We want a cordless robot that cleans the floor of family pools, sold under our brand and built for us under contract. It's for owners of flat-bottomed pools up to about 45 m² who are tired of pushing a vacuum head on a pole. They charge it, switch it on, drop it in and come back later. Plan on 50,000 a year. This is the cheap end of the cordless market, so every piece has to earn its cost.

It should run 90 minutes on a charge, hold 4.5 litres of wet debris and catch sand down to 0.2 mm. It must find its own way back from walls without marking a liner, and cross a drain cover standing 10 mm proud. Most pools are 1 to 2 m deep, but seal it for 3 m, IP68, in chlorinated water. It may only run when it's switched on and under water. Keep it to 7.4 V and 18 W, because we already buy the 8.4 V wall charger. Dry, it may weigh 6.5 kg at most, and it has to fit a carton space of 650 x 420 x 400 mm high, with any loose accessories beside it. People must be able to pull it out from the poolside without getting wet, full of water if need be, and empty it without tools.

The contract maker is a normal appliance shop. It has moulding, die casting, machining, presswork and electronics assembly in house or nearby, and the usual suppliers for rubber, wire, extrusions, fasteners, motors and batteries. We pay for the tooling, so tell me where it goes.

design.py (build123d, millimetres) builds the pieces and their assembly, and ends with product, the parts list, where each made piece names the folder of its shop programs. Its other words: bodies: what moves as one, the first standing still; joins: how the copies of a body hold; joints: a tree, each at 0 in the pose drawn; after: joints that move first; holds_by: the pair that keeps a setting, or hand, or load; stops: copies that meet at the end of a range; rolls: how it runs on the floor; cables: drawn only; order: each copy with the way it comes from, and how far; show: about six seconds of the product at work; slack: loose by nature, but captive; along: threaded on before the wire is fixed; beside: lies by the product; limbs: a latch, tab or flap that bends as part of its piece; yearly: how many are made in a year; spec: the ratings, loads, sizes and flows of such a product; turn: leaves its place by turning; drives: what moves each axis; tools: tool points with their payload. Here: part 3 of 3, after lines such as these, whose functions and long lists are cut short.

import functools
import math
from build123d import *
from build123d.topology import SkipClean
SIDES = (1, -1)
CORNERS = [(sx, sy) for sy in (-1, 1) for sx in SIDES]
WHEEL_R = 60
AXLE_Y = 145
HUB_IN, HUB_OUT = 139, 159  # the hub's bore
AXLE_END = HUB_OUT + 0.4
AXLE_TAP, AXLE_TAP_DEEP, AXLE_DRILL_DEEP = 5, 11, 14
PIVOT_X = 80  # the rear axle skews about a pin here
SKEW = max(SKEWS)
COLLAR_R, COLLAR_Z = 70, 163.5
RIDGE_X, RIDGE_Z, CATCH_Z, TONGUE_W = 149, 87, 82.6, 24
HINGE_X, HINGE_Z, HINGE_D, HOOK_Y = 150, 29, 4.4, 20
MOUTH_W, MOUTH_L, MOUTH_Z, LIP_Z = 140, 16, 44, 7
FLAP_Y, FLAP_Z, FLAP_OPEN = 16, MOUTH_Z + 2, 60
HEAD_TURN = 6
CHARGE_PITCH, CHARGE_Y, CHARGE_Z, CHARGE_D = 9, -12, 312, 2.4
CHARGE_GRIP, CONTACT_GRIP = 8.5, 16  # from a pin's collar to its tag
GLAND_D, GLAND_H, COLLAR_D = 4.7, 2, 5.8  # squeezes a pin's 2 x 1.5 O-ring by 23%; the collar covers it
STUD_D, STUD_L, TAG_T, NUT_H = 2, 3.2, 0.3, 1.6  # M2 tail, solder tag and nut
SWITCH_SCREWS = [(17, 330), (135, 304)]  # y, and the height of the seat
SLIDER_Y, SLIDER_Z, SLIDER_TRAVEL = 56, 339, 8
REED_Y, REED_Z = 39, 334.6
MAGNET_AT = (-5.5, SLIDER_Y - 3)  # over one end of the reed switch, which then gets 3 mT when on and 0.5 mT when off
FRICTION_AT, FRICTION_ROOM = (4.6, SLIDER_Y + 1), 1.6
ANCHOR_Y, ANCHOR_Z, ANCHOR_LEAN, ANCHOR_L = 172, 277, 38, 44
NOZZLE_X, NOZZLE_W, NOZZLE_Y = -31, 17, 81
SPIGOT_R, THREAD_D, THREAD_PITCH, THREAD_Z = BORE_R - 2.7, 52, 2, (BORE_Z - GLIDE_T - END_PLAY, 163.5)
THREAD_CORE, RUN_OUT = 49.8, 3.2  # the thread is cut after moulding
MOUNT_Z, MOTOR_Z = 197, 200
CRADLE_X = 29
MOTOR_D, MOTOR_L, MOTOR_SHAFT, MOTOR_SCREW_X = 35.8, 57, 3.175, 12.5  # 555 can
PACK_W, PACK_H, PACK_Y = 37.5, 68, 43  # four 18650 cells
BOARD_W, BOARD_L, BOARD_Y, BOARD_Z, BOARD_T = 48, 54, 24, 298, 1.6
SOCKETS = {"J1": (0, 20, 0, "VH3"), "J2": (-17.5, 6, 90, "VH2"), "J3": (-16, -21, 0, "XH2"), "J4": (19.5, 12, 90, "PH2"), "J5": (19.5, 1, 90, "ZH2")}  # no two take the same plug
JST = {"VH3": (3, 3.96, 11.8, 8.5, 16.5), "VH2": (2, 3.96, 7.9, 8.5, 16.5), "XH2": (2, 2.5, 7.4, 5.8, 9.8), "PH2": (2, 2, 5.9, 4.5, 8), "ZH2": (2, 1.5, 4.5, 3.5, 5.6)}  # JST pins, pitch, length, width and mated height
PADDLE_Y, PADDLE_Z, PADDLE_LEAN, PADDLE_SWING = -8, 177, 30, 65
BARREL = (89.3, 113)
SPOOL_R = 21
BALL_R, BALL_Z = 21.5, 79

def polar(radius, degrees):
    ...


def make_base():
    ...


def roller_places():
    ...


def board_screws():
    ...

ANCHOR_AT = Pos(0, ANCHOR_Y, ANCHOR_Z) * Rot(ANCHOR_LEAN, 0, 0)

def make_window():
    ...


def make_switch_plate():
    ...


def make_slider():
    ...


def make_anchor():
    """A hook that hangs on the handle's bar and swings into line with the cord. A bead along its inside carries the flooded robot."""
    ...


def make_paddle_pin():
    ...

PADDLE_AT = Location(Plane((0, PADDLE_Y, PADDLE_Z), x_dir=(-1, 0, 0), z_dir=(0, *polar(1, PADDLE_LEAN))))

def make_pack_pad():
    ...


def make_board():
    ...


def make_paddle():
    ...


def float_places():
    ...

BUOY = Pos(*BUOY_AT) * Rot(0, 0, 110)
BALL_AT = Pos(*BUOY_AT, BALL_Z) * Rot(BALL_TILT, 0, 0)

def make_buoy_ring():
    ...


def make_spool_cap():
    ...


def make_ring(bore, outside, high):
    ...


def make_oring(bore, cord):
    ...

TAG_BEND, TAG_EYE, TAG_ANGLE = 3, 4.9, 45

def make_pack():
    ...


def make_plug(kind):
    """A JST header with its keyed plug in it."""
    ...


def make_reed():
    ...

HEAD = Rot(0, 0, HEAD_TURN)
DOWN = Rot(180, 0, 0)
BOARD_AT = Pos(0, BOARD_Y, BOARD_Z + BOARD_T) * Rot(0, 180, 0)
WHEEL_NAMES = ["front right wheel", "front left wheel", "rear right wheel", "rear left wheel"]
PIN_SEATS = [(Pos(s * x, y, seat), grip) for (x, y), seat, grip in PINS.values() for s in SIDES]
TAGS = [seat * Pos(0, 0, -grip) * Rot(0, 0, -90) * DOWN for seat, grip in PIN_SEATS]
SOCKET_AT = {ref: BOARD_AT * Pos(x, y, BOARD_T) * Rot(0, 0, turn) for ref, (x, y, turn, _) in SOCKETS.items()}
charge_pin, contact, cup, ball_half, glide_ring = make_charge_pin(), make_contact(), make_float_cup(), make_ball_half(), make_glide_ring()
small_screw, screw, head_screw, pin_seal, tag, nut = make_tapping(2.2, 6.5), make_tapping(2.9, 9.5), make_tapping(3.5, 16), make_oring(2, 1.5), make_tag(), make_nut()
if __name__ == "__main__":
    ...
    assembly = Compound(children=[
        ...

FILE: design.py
        *[HEAD * Pos(s * CRADLE_X, PACK_Y, MOTOR_Z) * screw for s in SIDES],  # Cradle screw
        HEAD * Pos(0, PACK_Y, MOTOR_Z) * make_pack_pad(),  # Pack pad-1
        HEAD * Pos(0, PACK_Y, MOTOR_Z + 2) * make_pack(),  # Battery pack-1
        HEAD * BOARD_AT * make_board(),  # Board-1
        *[HEAD * Pos(*at, BOARD_Z) * DOWN * small_screw for at in board_screws()],  # Board screw
        HEAD * SOCKET_AT["J1"] * make_plug("VH3"),  # Pack plug-1
        HEAD * SOCKET_AT["J2"] * make_plug("VH2"),  # Motor plug-1
        HEAD * SOCKET_AT["J3"] * make_plug("XH2"),  # Charge plug-1
        HEAD * SOCKET_AT["J4"] * make_plug("PH2"),  # Reed plug-1
        HEAD * SOCKET_AT["J5"] * make_plug("ZH2"),  # Contact plug-1
        HEAD * Pos(0, REED_Y, REED_Z) * make_reed(),  # Reed switch-1
        *[HEAD * seat * charge_pin for seat, _ in PIN_SEATS[:2]],  # Charging pin
        *[HEAD * seat * contact for seat, _ in PIN_SEATS[2:]],  # Water contact
        *[HEAD * seat * Pos(0, 0, -GLAND_H / 2 - 0.1) * pin_seal for seat, _ in PIN_SEATS],  # Pin seal
        *[HEAD * place * tag for place in TAGS],  # Solder tag
        *[HEAD * place * Pos(0, 0, TAG_T) * nut for place in TAGS],  # Pin nut
        HEAD * make_window(),  # Window-1
        HEAD * make_slider(),  # Slider-1
        HEAD * Pos(*MAGNET_AT, SLIDER_Z + 0.2) * make_ring(0, 6, 2),  # Magnet-1
        HEAD * Pos(*FRICTION_AT, SLIDER_Z + FRICTION_ROOM / 2) * make_oring(4, 2),  # Friction ring-1
        HEAD * make_switch_plate(),  # Switch plate-1
        *[HEAD * Pos(0, y, z + 1.8) * small_screw for y, z in SWITCH_SCREWS],  # Switch screw
        HEAD * PADDLE_AT * make_paddle(),  # Paddle-1
        *[HEAD * PADDLE_AT * place * cup for place in float_places()],  # Float cup
        HEAD * PADDLE_AT * Rot(0, 90, 0) * make_paddle_pin(),  # Paddle pin-1
        HEAD * ANCHOR_AT * make_anchor(),  # Cord anchor-1
        BUOY * make_buoy_ring(),  # Float ring-1
        BUOY * make_spool_cap(),  # Spool cap-1
        *[BALL_AT * Rot(0, turn, 0) * ball_half for turn in (0, 180)],  # Ball half
        make_base(),  # Base-1
    ])


def copies(name, count):
    return [f"{name}-{k + 1}" for k in range(count)]


def made(name, material, finish, **more):
    return {name: {"folder": name.lower().replace(" ", "_"), "material": material, "finish": finish, **more}}


def bought(name, what, **more):
    return {name: {"bought": what, **more}}


def thread(male, d, pitch, z0, z1, x=0):
    return {"male": male, "d": d, "pitch": pitch, "from": [x, 0, z0], "to": [x, 0, z1]}


def spot(place, *xyz):
    return [round(v, 2) for v in (place * Pos(*xyz)).position]


def way(place, *xyz):
    return [round(v, 4) for v in (place * Pos(*xyz)).position - place.position]


def put(names, direction=None, travel=0):
    return {"put": [names] if isinstance(names, str) else names, **({"from": direction, "travel": travel} if direction else {})}


def lead(colour, d, ref, pin, *stations):
    """A wire in the head from one pin of a plug, through stations (place, direction)."""
    pins, pitch, _, _, high = JST[SOCKETS[ref][3]]
    start = ["head", spot(HEAD * SOCKET_AT[ref], (pin - (pins + 1) / 2) * pitch, 0, high), [0, 0, -1]]
    return {"d": d, "finish": colour + " plastic", "through": [start, *(["head", spot(HEAD, *at), way(HEAD, *to)] for at, to in stations)]}


def loop(x, down, up):
    """Stations of a service loop beside the pack, so that a plug reaches the board while the shell is off."""
    side = math.copysign(1, x)
    return [((x - side * 8, down, 276.5), (side, 0, 0)), ((x, down, 268), BELOW), ((x, down, 238), BELOW), ((x, (down + up) / 2, 238 - (down - up) / 2), (0, -1, 0)),
            ((x, up, 238), UP), ((x, up, 268), UP), ((x - side * 8, up, 276.5), (-side, 0, 0))]


def tag_end(k):
    """The station at which a lead is soldered into the eye of that tag."""
    run, rise = polar(TAG_EYE, TAG_ANGLE)
    return spot(TAGS[k], TAG_BEND + run, 0, TAG_T / 2 + rise), way(TAGS[k], 0, 0, -1)


def cord():
    """The 3 m retrieval line: from the anchor through the ball, and wound on the spool in two layers."""
    anchor = HEAD * ANCHOR_AT
    stations = [["anchor", spot(anchor, 0, 0, 7 - ANCHOR_L), way(anchor, 0, 0, -1)], ["anchor", spot(anchor, 0, 0, -1 - ANCHOR_L), way(anchor, 0, 0.1, -1)],
                ["base", [-19, 280, 196], [0, 1, -0.54]], ["base", [-19, 370, 152], [0, 1, -0.45]], ["base", [-20, 465, 116], [0, 1, -0.3]],
                ["base", spot(BALL_AT, 0, 0, BALL_R + 1), way(BALL_AT, 0, 0, -1)], ["base", spot(BALL_AT, 0, 0, -BALL_R), way(BALL_AT, 0, 0, -1)],
                ["base", spot(BUOY, SPOOL_R - 6, 0, 36), way(BUOY, 1, 0, -0.5)], ["base", spot(BUOY, SPOOL_R + 3, 0, 34), way(BUOY, 1, 0.3, 0)]]
    for k in range(1, 69):
        turn = BUOY * Rot(0, 0, 90 * k)
        stations.append(["base", spot(turn, SPOOL_R + (2.2 if k < 36 else 5.6), 0, 6 + 0.8 * abs(35 - k)), way(turn, 0, 1, 0)])
    return {"d": 3, "finish": "white plastic", "through": stations}

BLUE, WHITE, ORANGE = "#1661a6 plastic", "#f0f0ec plastic", "#f05a22 plastic"
UP, BELOW = [0, 0, 1], [0, 0, -1]
MOTOR = "brushed DC pump motor 555, 7.4 V 18 W, 2400 rpm at 0.045 N m, shaft 3.175 with flat and groove"
CLOTH = "woven stainless steel 316 filter mesh, 0.15 mm openings, cut from the roll"
PLUGS = ["Pack plug-1", "Motor plug-1", "Charge plug-1", "Reed plug-1", "Contact plug-1"]
OUT = [[sx, 0, 0] for sx, _ in CORNERS]
PACK_TOP, TAB_TOP = MOTOR_Z + 2 + PACK_H, MOTOR_Z + MOTOR_L + 6
TAPS = [thread(False, AXLE_TAP, 0.8, s * AXLE_END, s * (AXLE_END - AXLE_TAP_DEEP)) for s in SIDES]
CAUGHT = 180 - HEAD_TURN - 0.4  # the swivel's angle when the paddle's foot lies against the right stop
STUDS = [thread(True, STUD_D, 0.4, -grip - STUD_L, 0.4 - grip) for grip in (CHARGE_GRIP, CONTACT_GRIP)]
HULL_PINS = [*copies("Charging pin", 2), *copies("Water contact", 2)]
STAINLESS = {"finish": "stainless steel"}

product = {
    "name": "Cordless jet-driven pool cleaner",
    "yearly": 50000,
    "pieces": {
        **made("Base", "ABS", WHITE), **made("Cover", "ABS", BLUE), **made("Fin plate", "ABS", BLUE), **made("Stop", "ABS", ORANGE), **made("Latch", "ABS", ORANGE),
        **made("Bumper", "PP", WHITE), **made("Suction flap", "ABS", WHITE), **made("Drain flap", "TPE", ORANGE),
        **made("Strainer", "PP-GF30", WHITE), **made("Squeegee", "TPE", "grey plastic"), **made("Roller", "acetal (POM)", ORANGE), **made("Filter frame", "PP-GF30", WHITE),
        **made("Stub axle", "stainless steel 316", "stainless steel", threads=TAPS[:1]), **made("Rear axle", "stainless steel 316", "stainless steel", threads=TAPS),
        **made("Locking pin", "PBT-GF30", ORANGE), **made("Hub", "ABS", WHITE), **made("Tyre", "rubber EPDM", "#34342f rubber"), **made("Hub cap", "ABS", WHITE), **made("Pointer", "ABS", ORANGE),
        **made("Glide ring", "acetal (POM)", "black plastic"),
        **made("Retaining plate", "ABS", WHITE, threads=[thread(True, THREAD_D, THREAD_PITCH, THREAD_Z[0] + RUN_OUT, THREAD_Z[1])]),
        **made("Head base", "ABS", ORANGE, threads=[thread(False, THREAD_D, THREAD_PITCH, THREAD_Z[0] + RUN_OUT + 0.1, THREAD_Z[1])]),
        **made("Rim plate", "PC", "#d5dae2 plastic"), **made("Head shell", "ABS", WHITE), **made("Motor mount", "zinc", "zinc"), **made("Impeller", "acetal (POM)", "black plastic"),
        **made("Pack cradle", "ABS", "black plastic"), **made("Pack pad", "foam", "black plastic"), **made("Board", "FR4", "green plastic"),
        **made("Charging pin", "stainless steel 316", "stainless steel", threads=STUDS[:1]), **made("Water contact", "stainless steel 316", "stainless steel", threads=STUDS[1:]),
        **made("Window", "PC", "clear"), **made("Slider", "acetal (POM)", BLUE), **made("Switch plate", "ABS", ORANGE),
        **made("Paddle", "PC", "clear"), **made("Float cup", "ABS", ORANGE), **made("Paddle pin", "stainless steel 316", "stainless steel"), **made("Cord anchor", "acetal (POM)", "black plastic"),
        **made("Float ring", "PP", WHITE), **made("Spool cap", "PP", WHITE), **made("Ball half", "PP", BLUE),
        **{name: {"bought": "TAPPING " + size, **STAINLESS} for name, size in (("Fin screw", "2.9x9.5"), ("Stop screw", "2.9x9.5"), ("Keeper screw", "2.9x9.5"), ("Mount screw", "2.9x9.5"), ("Cradle screw", "2.9x9.5"),
                                                                             ("Lock screw", "2.9x9.5"), ("Head screw", "3.5x16"), ("Board screw", "2.2x6.5"), ("Switch screw", "2.2x6.5"))},
        **bought("Wheel screw", "ISO7380 M5x10", **STAINLESS), **bought("Motor screw", "ISO7045 M3x6"), **bought("Magnet", "MAGNET 6x2"),
        **bought("Thrust washer", "NYLON M10"), **bought("Impeller clip", "DIN6799 2.3", **STAINLESS),
        **bought("Roller pin", "grooved pin ISO8741 3 x 20, grooved over half its length, stainless A4", material="stainless steel 316", grams=1.1, **STAINLESS),
        **bought("Friction ring", "O-ring 4 x 2, silicone rubber, 30 Shore A", material="silicone rubber", finish="white rubber", grams=0.1),
        **bought("Wheel washer", "large washer ISO7093 M5, 15 x 1, stainless A4", material="stainless steel 316", grams=1.2, **STAINLESS),
        **bought("Keeper washer", "large washer ISO7093 M3, 9 x 0.8, stainless A4", material="stainless steel 316", grams=0.4, **STAINLESS),
        **bought("Main seal", "ORING 153x2.5"), **bought("Screw seal", "ORING 4x1.5"), **bought("Pin seal", "ORING 2x1.5"), **bought("Pin nut", "ISO4032 M2", **STAINLESS),
        **bought("Solder tag", "solder tag M2, tail bent up 45 deg", material="brass, tinned", finish="tinned", grams=0.061),
        **bought("Shaft seal", "rotary shaft seal 3.175 x 9.525 x 3.175 (1/8 x 3/8 x 1/8 inch), type A, NBR", material="rubber NBR", finish="black rubber", grams=0.5),
        **bought("Filter mesh", CLOTH, material="stainless steel 316", grams=26, **STAINLESS), **bought("Strainer mesh", CLOTH + ", 109 x 17", material="stainless steel 316", grams=1, **STAINLESS),
        **bought("Motor", MOTOR, material="steel", finish="zinc steel", grams=235, threads=[thread(False, 3, 0.5, 0, 4, s * MOTOR_SCREW_X) for s in SIDES]),
        **bought("Motor shaft", MOTOR, material="stainless steel 316", grams=4.6, **STAINLESS),
        **bought("Battery pack", "lithium-ion battery pack 2S2P 18650, 7.4 V 4 Ah, with protection board and thermistor", material="plastic", finish="blue plastic", grams=195),
        **bought("Reed switch", "moulded reed switch 14 mm, normally open, 15 AT, 0.5 A", material="plastic", finish="black plastic", grams=0.6),
        **{name[:-2]: {"bought": f"JST {kind[:2]} {kind[2]}-pin connector, header and keyed plug, {amps} A", "material": "PA6", "finish": "white plastic", "grams": grams}
           for name, (*_, kind), amps, grams in zip(PLUGS, SOCKETS.values(), (10, 10, 3, 2, 1), (1, 1, 1, 1, 0.15))},
    },
    "bodies": {
        "base": ["Base-1"],
        "head": ["Head base-1", "Retaining plate-1", "Lock screw-1", "Rim plate-1", "Head shell-1", "Main seal-1", *copies("Screw seal", 6), *copies("Head screw", 6), "Shaft seal-1", "Motor mount-1", "Pack cradle-1",
                 *copies("Mount screw", 4), *copies("Cradle screw", 2), "Motor-1", *copies("Motor screw", 2), "Pack pad-1", "Battery pack-1", "Board-1", *copies("Board screw", 4), *PLUGS, "Reed switch-1",
                 *HULL_PINS, *copies("Pin seal", 4), *copies("Solder tag", 4), *copies("Pin nut", 4), "Window-1", "Switch plate-1", *copies("Switch screw", 2), "Paddle pin-1"],
        "anchor": ["Cord anchor-1"],
        "impeller": ["Impeller-1", "Motor shaft-1", "Impeller clip-1"],
        "paddle": ["Paddle-1", *copies("Float cup", 4)],
        "slider": ["Slider-1", "Magnet-1", "Friction ring-1"],
        "rear axle": ["Rear axle-1", *(f"{name}-{k}" for name in ("Thrust washer", "Wheel washer", "Wheel screw") for k in (3, 4))],
        **{wheel: [f"{name}-{k + 1}" for name in ("Hub", "Tyre", "Hub cap", "Pointer")] for k, wheel in enumerate(WHEEL_NAMES)},
        **{f"roller {k + 1}": [name] for k, name in enumerate(copies("Roller", 4))},
        "suction flap": ["Suction flap-1"], "right latch": ["Latch-1"], "left latch": ["Latch-2"],
    },
    "joins": [
        ["Pack pad-1", "Pack cradle-1", "glue"], ["Filter frame-1", "Filter mesh-1", "overmould"], ["Strainer-1", "Strainer mesh-1", "overmould"],
        ["Main seal-1", "Rim plate-1", "press"],  # the seal is stretched on
        *([name, "Base-1", "snap"] for name in (*copies("Bumper", 2), *copies("Latch", 2), *copies("Locking pin", 2), "Drain flap-1")),
        *([name, "Base-1", "press"] for name in (*copies("Squeegee", 4), *copies("Roller pin", 4), *copies("Stub axle", 2))),
        *([f"{a}-{k}", f"{b}-{k}", how] for k in range(1, 5) for a, b, how in (("Tyre", "Hub", "snap"), ("Hub cap", "Hub", "snap"), ("Pointer", "Hub cap", "glue"))),
        ["Shaft seal-1", "Rim plate-1", "press"], ["Rim plate-1", "Motor mount-1", "press"], ["Paddle pin-1", "Rim plate-1", "press"], ["Battery pack-1", "Pack cradle-1", "snap"],
        ["Impeller-1", "Motor shaft-1", "press"], ["Impeller clip-1", "Motor shaft-1", "snap"],
        *([name, "Board-1", "solder"] for name in PLUGS),
        *([name, "Head shell-1", "press"] for name in HULL_PINS),
        ["Window-1", "Head shell-1", "glue"], ["Reed switch-1", "Head shell-1", "glue"], ["Cord anchor-1", "Head shell-1", "snap"], ["Magnet-1", "Slider-1", "press"],
        *([name, "Paddle-1", "glue"] for name in copies("Float cup", 4)),
        ["Spool cap-1", "Float ring-1", "weld"], ["Ball half-1", "Ball half-2", "weld"], ["Ball half-2", "Float ring-1", "rests"],
    ],
    "joints": [
        {"name": "swivel", "type": "hinge", "on": "base", "moves": "head", "at": [0, 0, COLLAR_Z], "axis": UP, "holds_by": "load"},
        {"name": "impeller", "type": "hinge", "on": "head", "moves": "impeller", "at": [0, 0, MOTOR_Z], "axis": BELOW},
        {"name": "paddle", "type": "hinge", "on": "head", "moves": "paddle", "at": spot(HEAD * PADDLE_AT, sum(BARREL) / 2, 0, 0), "axis": way(HEAD, -1, 0, 0), "range": [0, PADDLE_SWING], "holds_by": "load"},
        {"name": "switch", "type": "slide", "on": "head", "moves": "slider", "at": spot(HEAD, 0, SLIDER_Y, SLIDER_Z), "axis": way(HEAD, 0, -1, 0), "range": [0, SLIDER_TRAVEL], "holds_by": ["Friction ring-1", "Head shell-1"]},
        {"name": "anchor", "type": "hinge", "on": "head", "moves": "anchor", "at": spot(HEAD * ANCHOR_AT, 0, 0, 0), "axis": way(HEAD, 1, 0, 0), "slack": True},
        {"name": "skew", "type": "hinge", "on": "base", "moves": "rear axle", "at": [PIVOT_X, AXLE_Y, WHEEL_R], "axis": BELOW, "range": [0, SKEW], "holds_by": "load"},
        *({"name": name, "type": "hinge", "on": "rear axle" if sy > 0 else "base", "moves": name, "at": [sx * (HUB_IN + HUB_OUT) / 2, sy * AXLE_Y, WHEEL_R], "axis": [1, 0, 0]} for name, (sx, sy) in zip(WHEEL_NAMES, CORNERS)),
        *({"name": f"roller {k + 1}", "type": "hinge", "on": "base", "moves": f"roller {k + 1}", "at": spot(place, 0, 0, 0), "axis": [1, 0, 0]} for k, place in enumerate(roller_places())),
        {"name": "suction flap", "type": "hinge", "on": "base", "moves": "suction flap", "at": [0, FLAP_Y, FLAP_Z], "axis": [-1, 0, 0], "range": [0, FLAP_OPEN], "holds_by": "load"},
        *({"name": f"{side} latch", "type": "hinge", "on": "base", "moves": f"{side} latch", "at": [s * HINGE_X, 0, HINGE_Z], "axis": [0, s, 0], "range": [0, 83], "after": {f"{side} catch": 5},
           "holds_by": [name, "Cover-1"]} for side, s, name in zip(("right", "left"), SIDES, copies("Latch", 2))),
    ],
    "limbs": [{"name": f"{side} catch", "of": name, "box": [[RIDGE_X - 6, -TONGUE_W / 2 - 0.5, CATCH_Z - 1.5], [RIDGE_X + 10.5, TONGUE_W / 2 + 0.5, CATCH_Z + 1.7]],
               "at": [s * (RIDGE_X + 11.5), 0, CATCH_Z + 0.8], "axis": [0, s, 0], "range": [0, 5]} for side, s, name in zip(("right", "left"), SIDES, copies("Latch", 2))],
    "stops": [
        *({"joint": "paddle", "at": at, "between": ["Paddle-1", "Rim plate-1"]} for at in (0, PADDLE_SWING)),
        *({"joint": "switch", "at": at, "between": ["Slider-1", "Switch plate-1"]} for at in (0, SLIDER_TRAVEL)),
        *({"joint": "suction flap", "at": at, "between": ["Suction flap-1", "Base-1"]} for at in (0, FLAP_OPEN)),
        {"joint": "skew", "at": 0, "between": ["Rear axle-1", "Base-1"]}, {"joint": "skew", "at": SKEW, "between": ["Rear axle-1", "Locking pin-2"]},
    ],
    "rolls": {"along": [0, -1, 0], "wheels": [[name, f"Tyre-{k + 1}"] for k, name in enumerate(WHEEL_NAMES)]},
    # 0.75 L/s through the 17 x 17 nozzle is a jet of 2.6 m/s and a thrust of 1.9 N, which meets drag and rolling friction at 0.28 m/s.
    # 31 off the axis, it turns the head with 60 N mm, against 25 N mm of friction on the glide rings, or 50 N mm when a soiled mesh adds 0.8 kPa of suction.
    # The water runs under the mouth's lip and up its throat at 0.34 m/s, which lifts sand.
    "drives": [{"joint": "impeller", "by": ["Motor-1", "Motor shaft-1"], "rated": 0.045, "peak": 0.1, "speed": 14400, "brake": False}],
    "tools": [{"on": "Base-1", "at": [0, 0, MOUTH_Z], "payload_kg": 4.5}],  # the chamber's 4.5 L of wet debris
    "beside": ["Float ring-1", "Spool cap-1", *copies("Ball half", 2)],
    # Rails: 7.4 V from the pack through J1 and a 5 A fuse, 2.4 A running; 5 V, 15 mA from the regulator, fed by the adaptor or through the reed switch and 33 ohms, which hold its inrush to 0.25 A;
    # 8.4 V, 0.8 A from the constant-current, constant-voltage adaptor through the pins, J3 and the charge switch, Q4 and Q2 back to back. The controller closes it only between 0 and 45 C, and opens it when the pack is full;
    # it also opens it for 20 ms twice a second, to see that the adaptor is still there.
    # The motor hangs on J2 and is switched by Q1, with a freewheel diode and a shunt whose amplifier gives the controller 0.4 V an ampere, to limit it to 5 A.
    # The reed switch on J4 cuts the controller and so the drive, and the adaptor locks the drive out.
    # The water contacts on J5 and the pack's thermistor on J1 go to the controller's inputs; the lamp is on the board and shows running and charging.
    "cables": [
        *(lead(colour, d, "J1", pin, *loop(-29, down, up), ((x, up, PACK_TOP), BELOW)) for colour, d, pin, down, up, x in (("red", 1.8, 1, 48, 25, -8), ("yellow", 1.2, 2, 45.5, 27.5, -8), ("black", 1.8, 3, 43, 30, -8))),
        lead("red", 1.8, "J2", 1, *loop(31, 27, 12), ((12, 0, TAB_TOP), BELOW)),
        lead("black", 1.8, "J2", 2, *loop(31, 32, 8), ((0, 4, 274), (-1, -0.2, -0.1)), ((-12, 0, TAB_TOP), BELOW)),
        lead("red", 1.4, "J3", 1, ((13, -8, 279), (-0.5, -1, 0)), ((CHARGE_PITCH / 2, CHARGE_Y - 6.5, 290), UP), tag_end(0)),
        lead("black", 1.4, "J3", 2, ((5, -6, 280), (-1, -0.9, 0)), ((-CHARGE_PITCH / 2, CHARGE_Y - 6.5, 290), UP), tag_end(1)),
        *(lead("grey", 1, "J4", pin, ((-23, y, 285), (-1, 0, 0)), ((-26.5, y, 297), UP), ((-20, y, 308), (1, 0, 0.5)), ((x, REED_Y - 1, 320), (0.2, 0.1, 1)), ((x, REED_Y, REED_Z - 3.4), UP)) for pin, y, x in ((1, 35, 6), (2, 37, -6))),
        lead("blue", 1, "J5", 1, ((-23, 24, 285), (-1, 0, 0)), ((-26.5, 24, 297), UP), ((-20, 24, 303.5), (1, 0, 0)), ((14, 30, 303.5), (1, 0.5, 0)), tag_end(2)),
        lead("blue", 1, "J5", 2, ((-23, 26, 285), (-1, 0, 0)), ((-26.5, 26, 297), UP), ((-24, 30.5, 304), (0.5, 0.8, 0.7)), tag_end(3)),
        cord(),
    ],
    "order": [
        {"group": "board", "steps": [put("Board-1"), put(PLUGS, BELOW, 20)]},
        {"group": "shell", "steps": [put("Head shell-1"), put([*copies("Pin seal", 4), "Window-1"], UP, 40), put(HULL_PINS, UP, 40), put(copies("Solder tag", 4), BELOW, 140),
                                     put(copies("Pin nut", 4), BELOW, 140), put("Reed switch-1", BELOW, 160), put("@board", BELOW, 130), put(copies("Board screw", 4), BELOW, 130)]},
        {"group": "drive", "steps": [put("Motor mount-1"), put(["Motor-1", "Motor shaft-1"], UP, 110), put(copies("Motor screw", 2), BELOW, 30), put("Pack cradle-1", UP, 90), put(copies("Cradle screw", 2), UP, 90)]},
        {"group": "slider", "steps": [put("Slider-1"), put(["Magnet-1", "Friction ring-1"], BELOW, 10)]},
        {"group": "paddle", "steps": [put("Paddle-1"), put(["Float cup-1", "Float cup-3"], way(HEAD * PADDLE_AT, 0, 0, 1), 20), put(["Float cup-2", "Float cup-4"], way(HEAD * PADDLE_AT, 0, 0, -1), 20)]},
        {"group": "head", "steps": [
            put("Rim plate-1"), put("Shaft seal-1", UP, 15), put("@drive", UP, 40), put(copies("Mount screw", 4), UP, 90), put("Pack pad-1", UP, 80),
            put("Battery pack-1", UP, 80), put("Impeller-1", BELOW, 30), {"put": ["Impeller clip-1"], "path": [way(HEAD, -4.6, 0, 0), [0, 0, -20]]},
            put(["Main seal-1", *copies("Screw seal", 6)], UP, 100), put("@shell", UP, 100), put("Head base-1", BELOW, 30), put(copies("Head screw", 6), BELOW, 50),
            put("@slider", UP, 20), put("Switch plate-1", UP, 60), put(copies("Switch screw", 2), UP, 60), put("@paddle", way(HEAD, -1, 0, 0), 50), put("Paddle pin-1", way(HEAD, -1, 0, 0), 50),
            {"put": ["Cord anchor-1"], "path": [way(HEAD * ANCHOR_AT, 0, 0, 17.7), way(HEAD * ANCHOR_AT, 0, 25, 0)]}]},
        {"group": "top", "steps": [put("Cover-1"), put([*copies("Fin plate", 2), *copies("Stop", 2)], UP, 60), put([*copies("Fin screw", 4), *copies("Stop screw", 2)], BELOW, 70), put("Glide ring-1", UP, 50),
                                   put("Glide ring-2", BELOW, 100), put("@head", UP, 60), put("Retaining plate-1", BELOW, 90), put("Lock screw-1", BELOW, 90)]},
        {"group": "filter", "steps": [put("Filter mesh-1"), put("Filter frame-1", UP, 70)]},
        {"group": "strainer", "steps": [put("Strainer mesh-1"), put("Strainer-1", [0, -1, 0], 10)]},
        *({"group": f"wheel {k + 1}", "steps": [put(f"Hub-{k + 1}"), put(f"Tyre-{k + 1}", out, 45)]} for k, out in enumerate(OUT)),
        *({"group": f"cap {k + 1}", "steps": [put(f"Hub cap-{k + 1}"), put(f"Pointer-{k + 1}", [-out[0], 0, 0], 15)]} for k, out in enumerate(OUT)),
        {"group": "ball", "steps": [put("Ball half-2"), put("Ball half-1", way(BALL_AT, 0, 0, 1), 10)]},
        put("Base-1"), put("Suction flap-1", UP, 100), put(copies("Keeper washer", 2), UP, 100), put(copies("Keeper screw", 2), UP, 100),
        put("@strainer", UP, 90), put("Drain flap-1", [0, -1, 0], 50), put([*copies("Squeegee", 4), *copies("Roller", 4)], BELOW, 30),
        *(put(f"Roller pin-{k + 1}", out, 30) for k, out in enumerate(OUT)),
        *({"put": [f"Stub axle-{k + 1}"], "path": [[-out[0] * 50, 0, 0], [0, 0, 90]]} for k, out in enumerate(OUT[:2])),
        put("Rear axle-1", [-1, 0, 0], 340), put(copies("Locking pin", 2), UP, 90),
        *(put(name, out, 50) for k, out in enumerate(OUT) for name in (f"Thrust washer-{k + 1}", f"@wheel {k + 1}", f"Wheel washer-{k + 1}", f"Wheel screw-{k + 1}", f"@cap {k + 1}")),
        put("@filter", UP, 70), put("@top", UP, 90),
        *({**put(name, [s, 0, -1], 40), "turn": {"at": [s * HINGE_X, 0, HINGE_Z], "axis": [0, s, 0], "angle": 45}} for s, name in zip(SIDES, copies("Latch", 2))), put(copies("Bumper", 2), UP, 50),
        put("Spool cap-1", UP, 20), put("Float ring-1", UP, 20), put("@ball", UP, 20),
    ],
    "show": [
        {"move": {"switch": SLIDER_TRAVEL}, "seconds": 0.4}, {"light": True, "seconds": 0.2},
        {"move": {"impeller": 1440, "suction flap": FLAP_OPEN, "paddle": PADDLE_SWING, "swivel": CAUGHT}, "seconds": 1.2},
        {"move": {"impeller": 3240, "roll": -300}, "seconds": 1.2, "steady": True},
        {"move": {"impeller": 3960, "paddle": PADDLE_LEAN}, "seconds": 0.5},
        {"move": {"impeller": 4320, "swivel": CAUGHT + 20}, "seconds": 0.3},
        {"move": {"impeller": 5760, "swivel": CAUGHT + 180, "paddle": PADDLE_SWING}, "seconds": 1},
        {"move": {"impeller": 7560, "skew": SKEW, "roll": 0}, "seconds": 1.2, "steady": True},
    ],
    "spec": {
        "grams": 6500, "volts": 7.4, "watts": 18, "ip": 68, "run_hours": 1.5,
        "flows": [{"of": "water", "bar": 0.05, "in": [0, 0, LIP_Z + 2], "out": spot(HEAD, NOZZLE_X, NOZZLE_Y - 3, 177), "open": {"suction flap": FLAP_OPEN}}],
    },
}
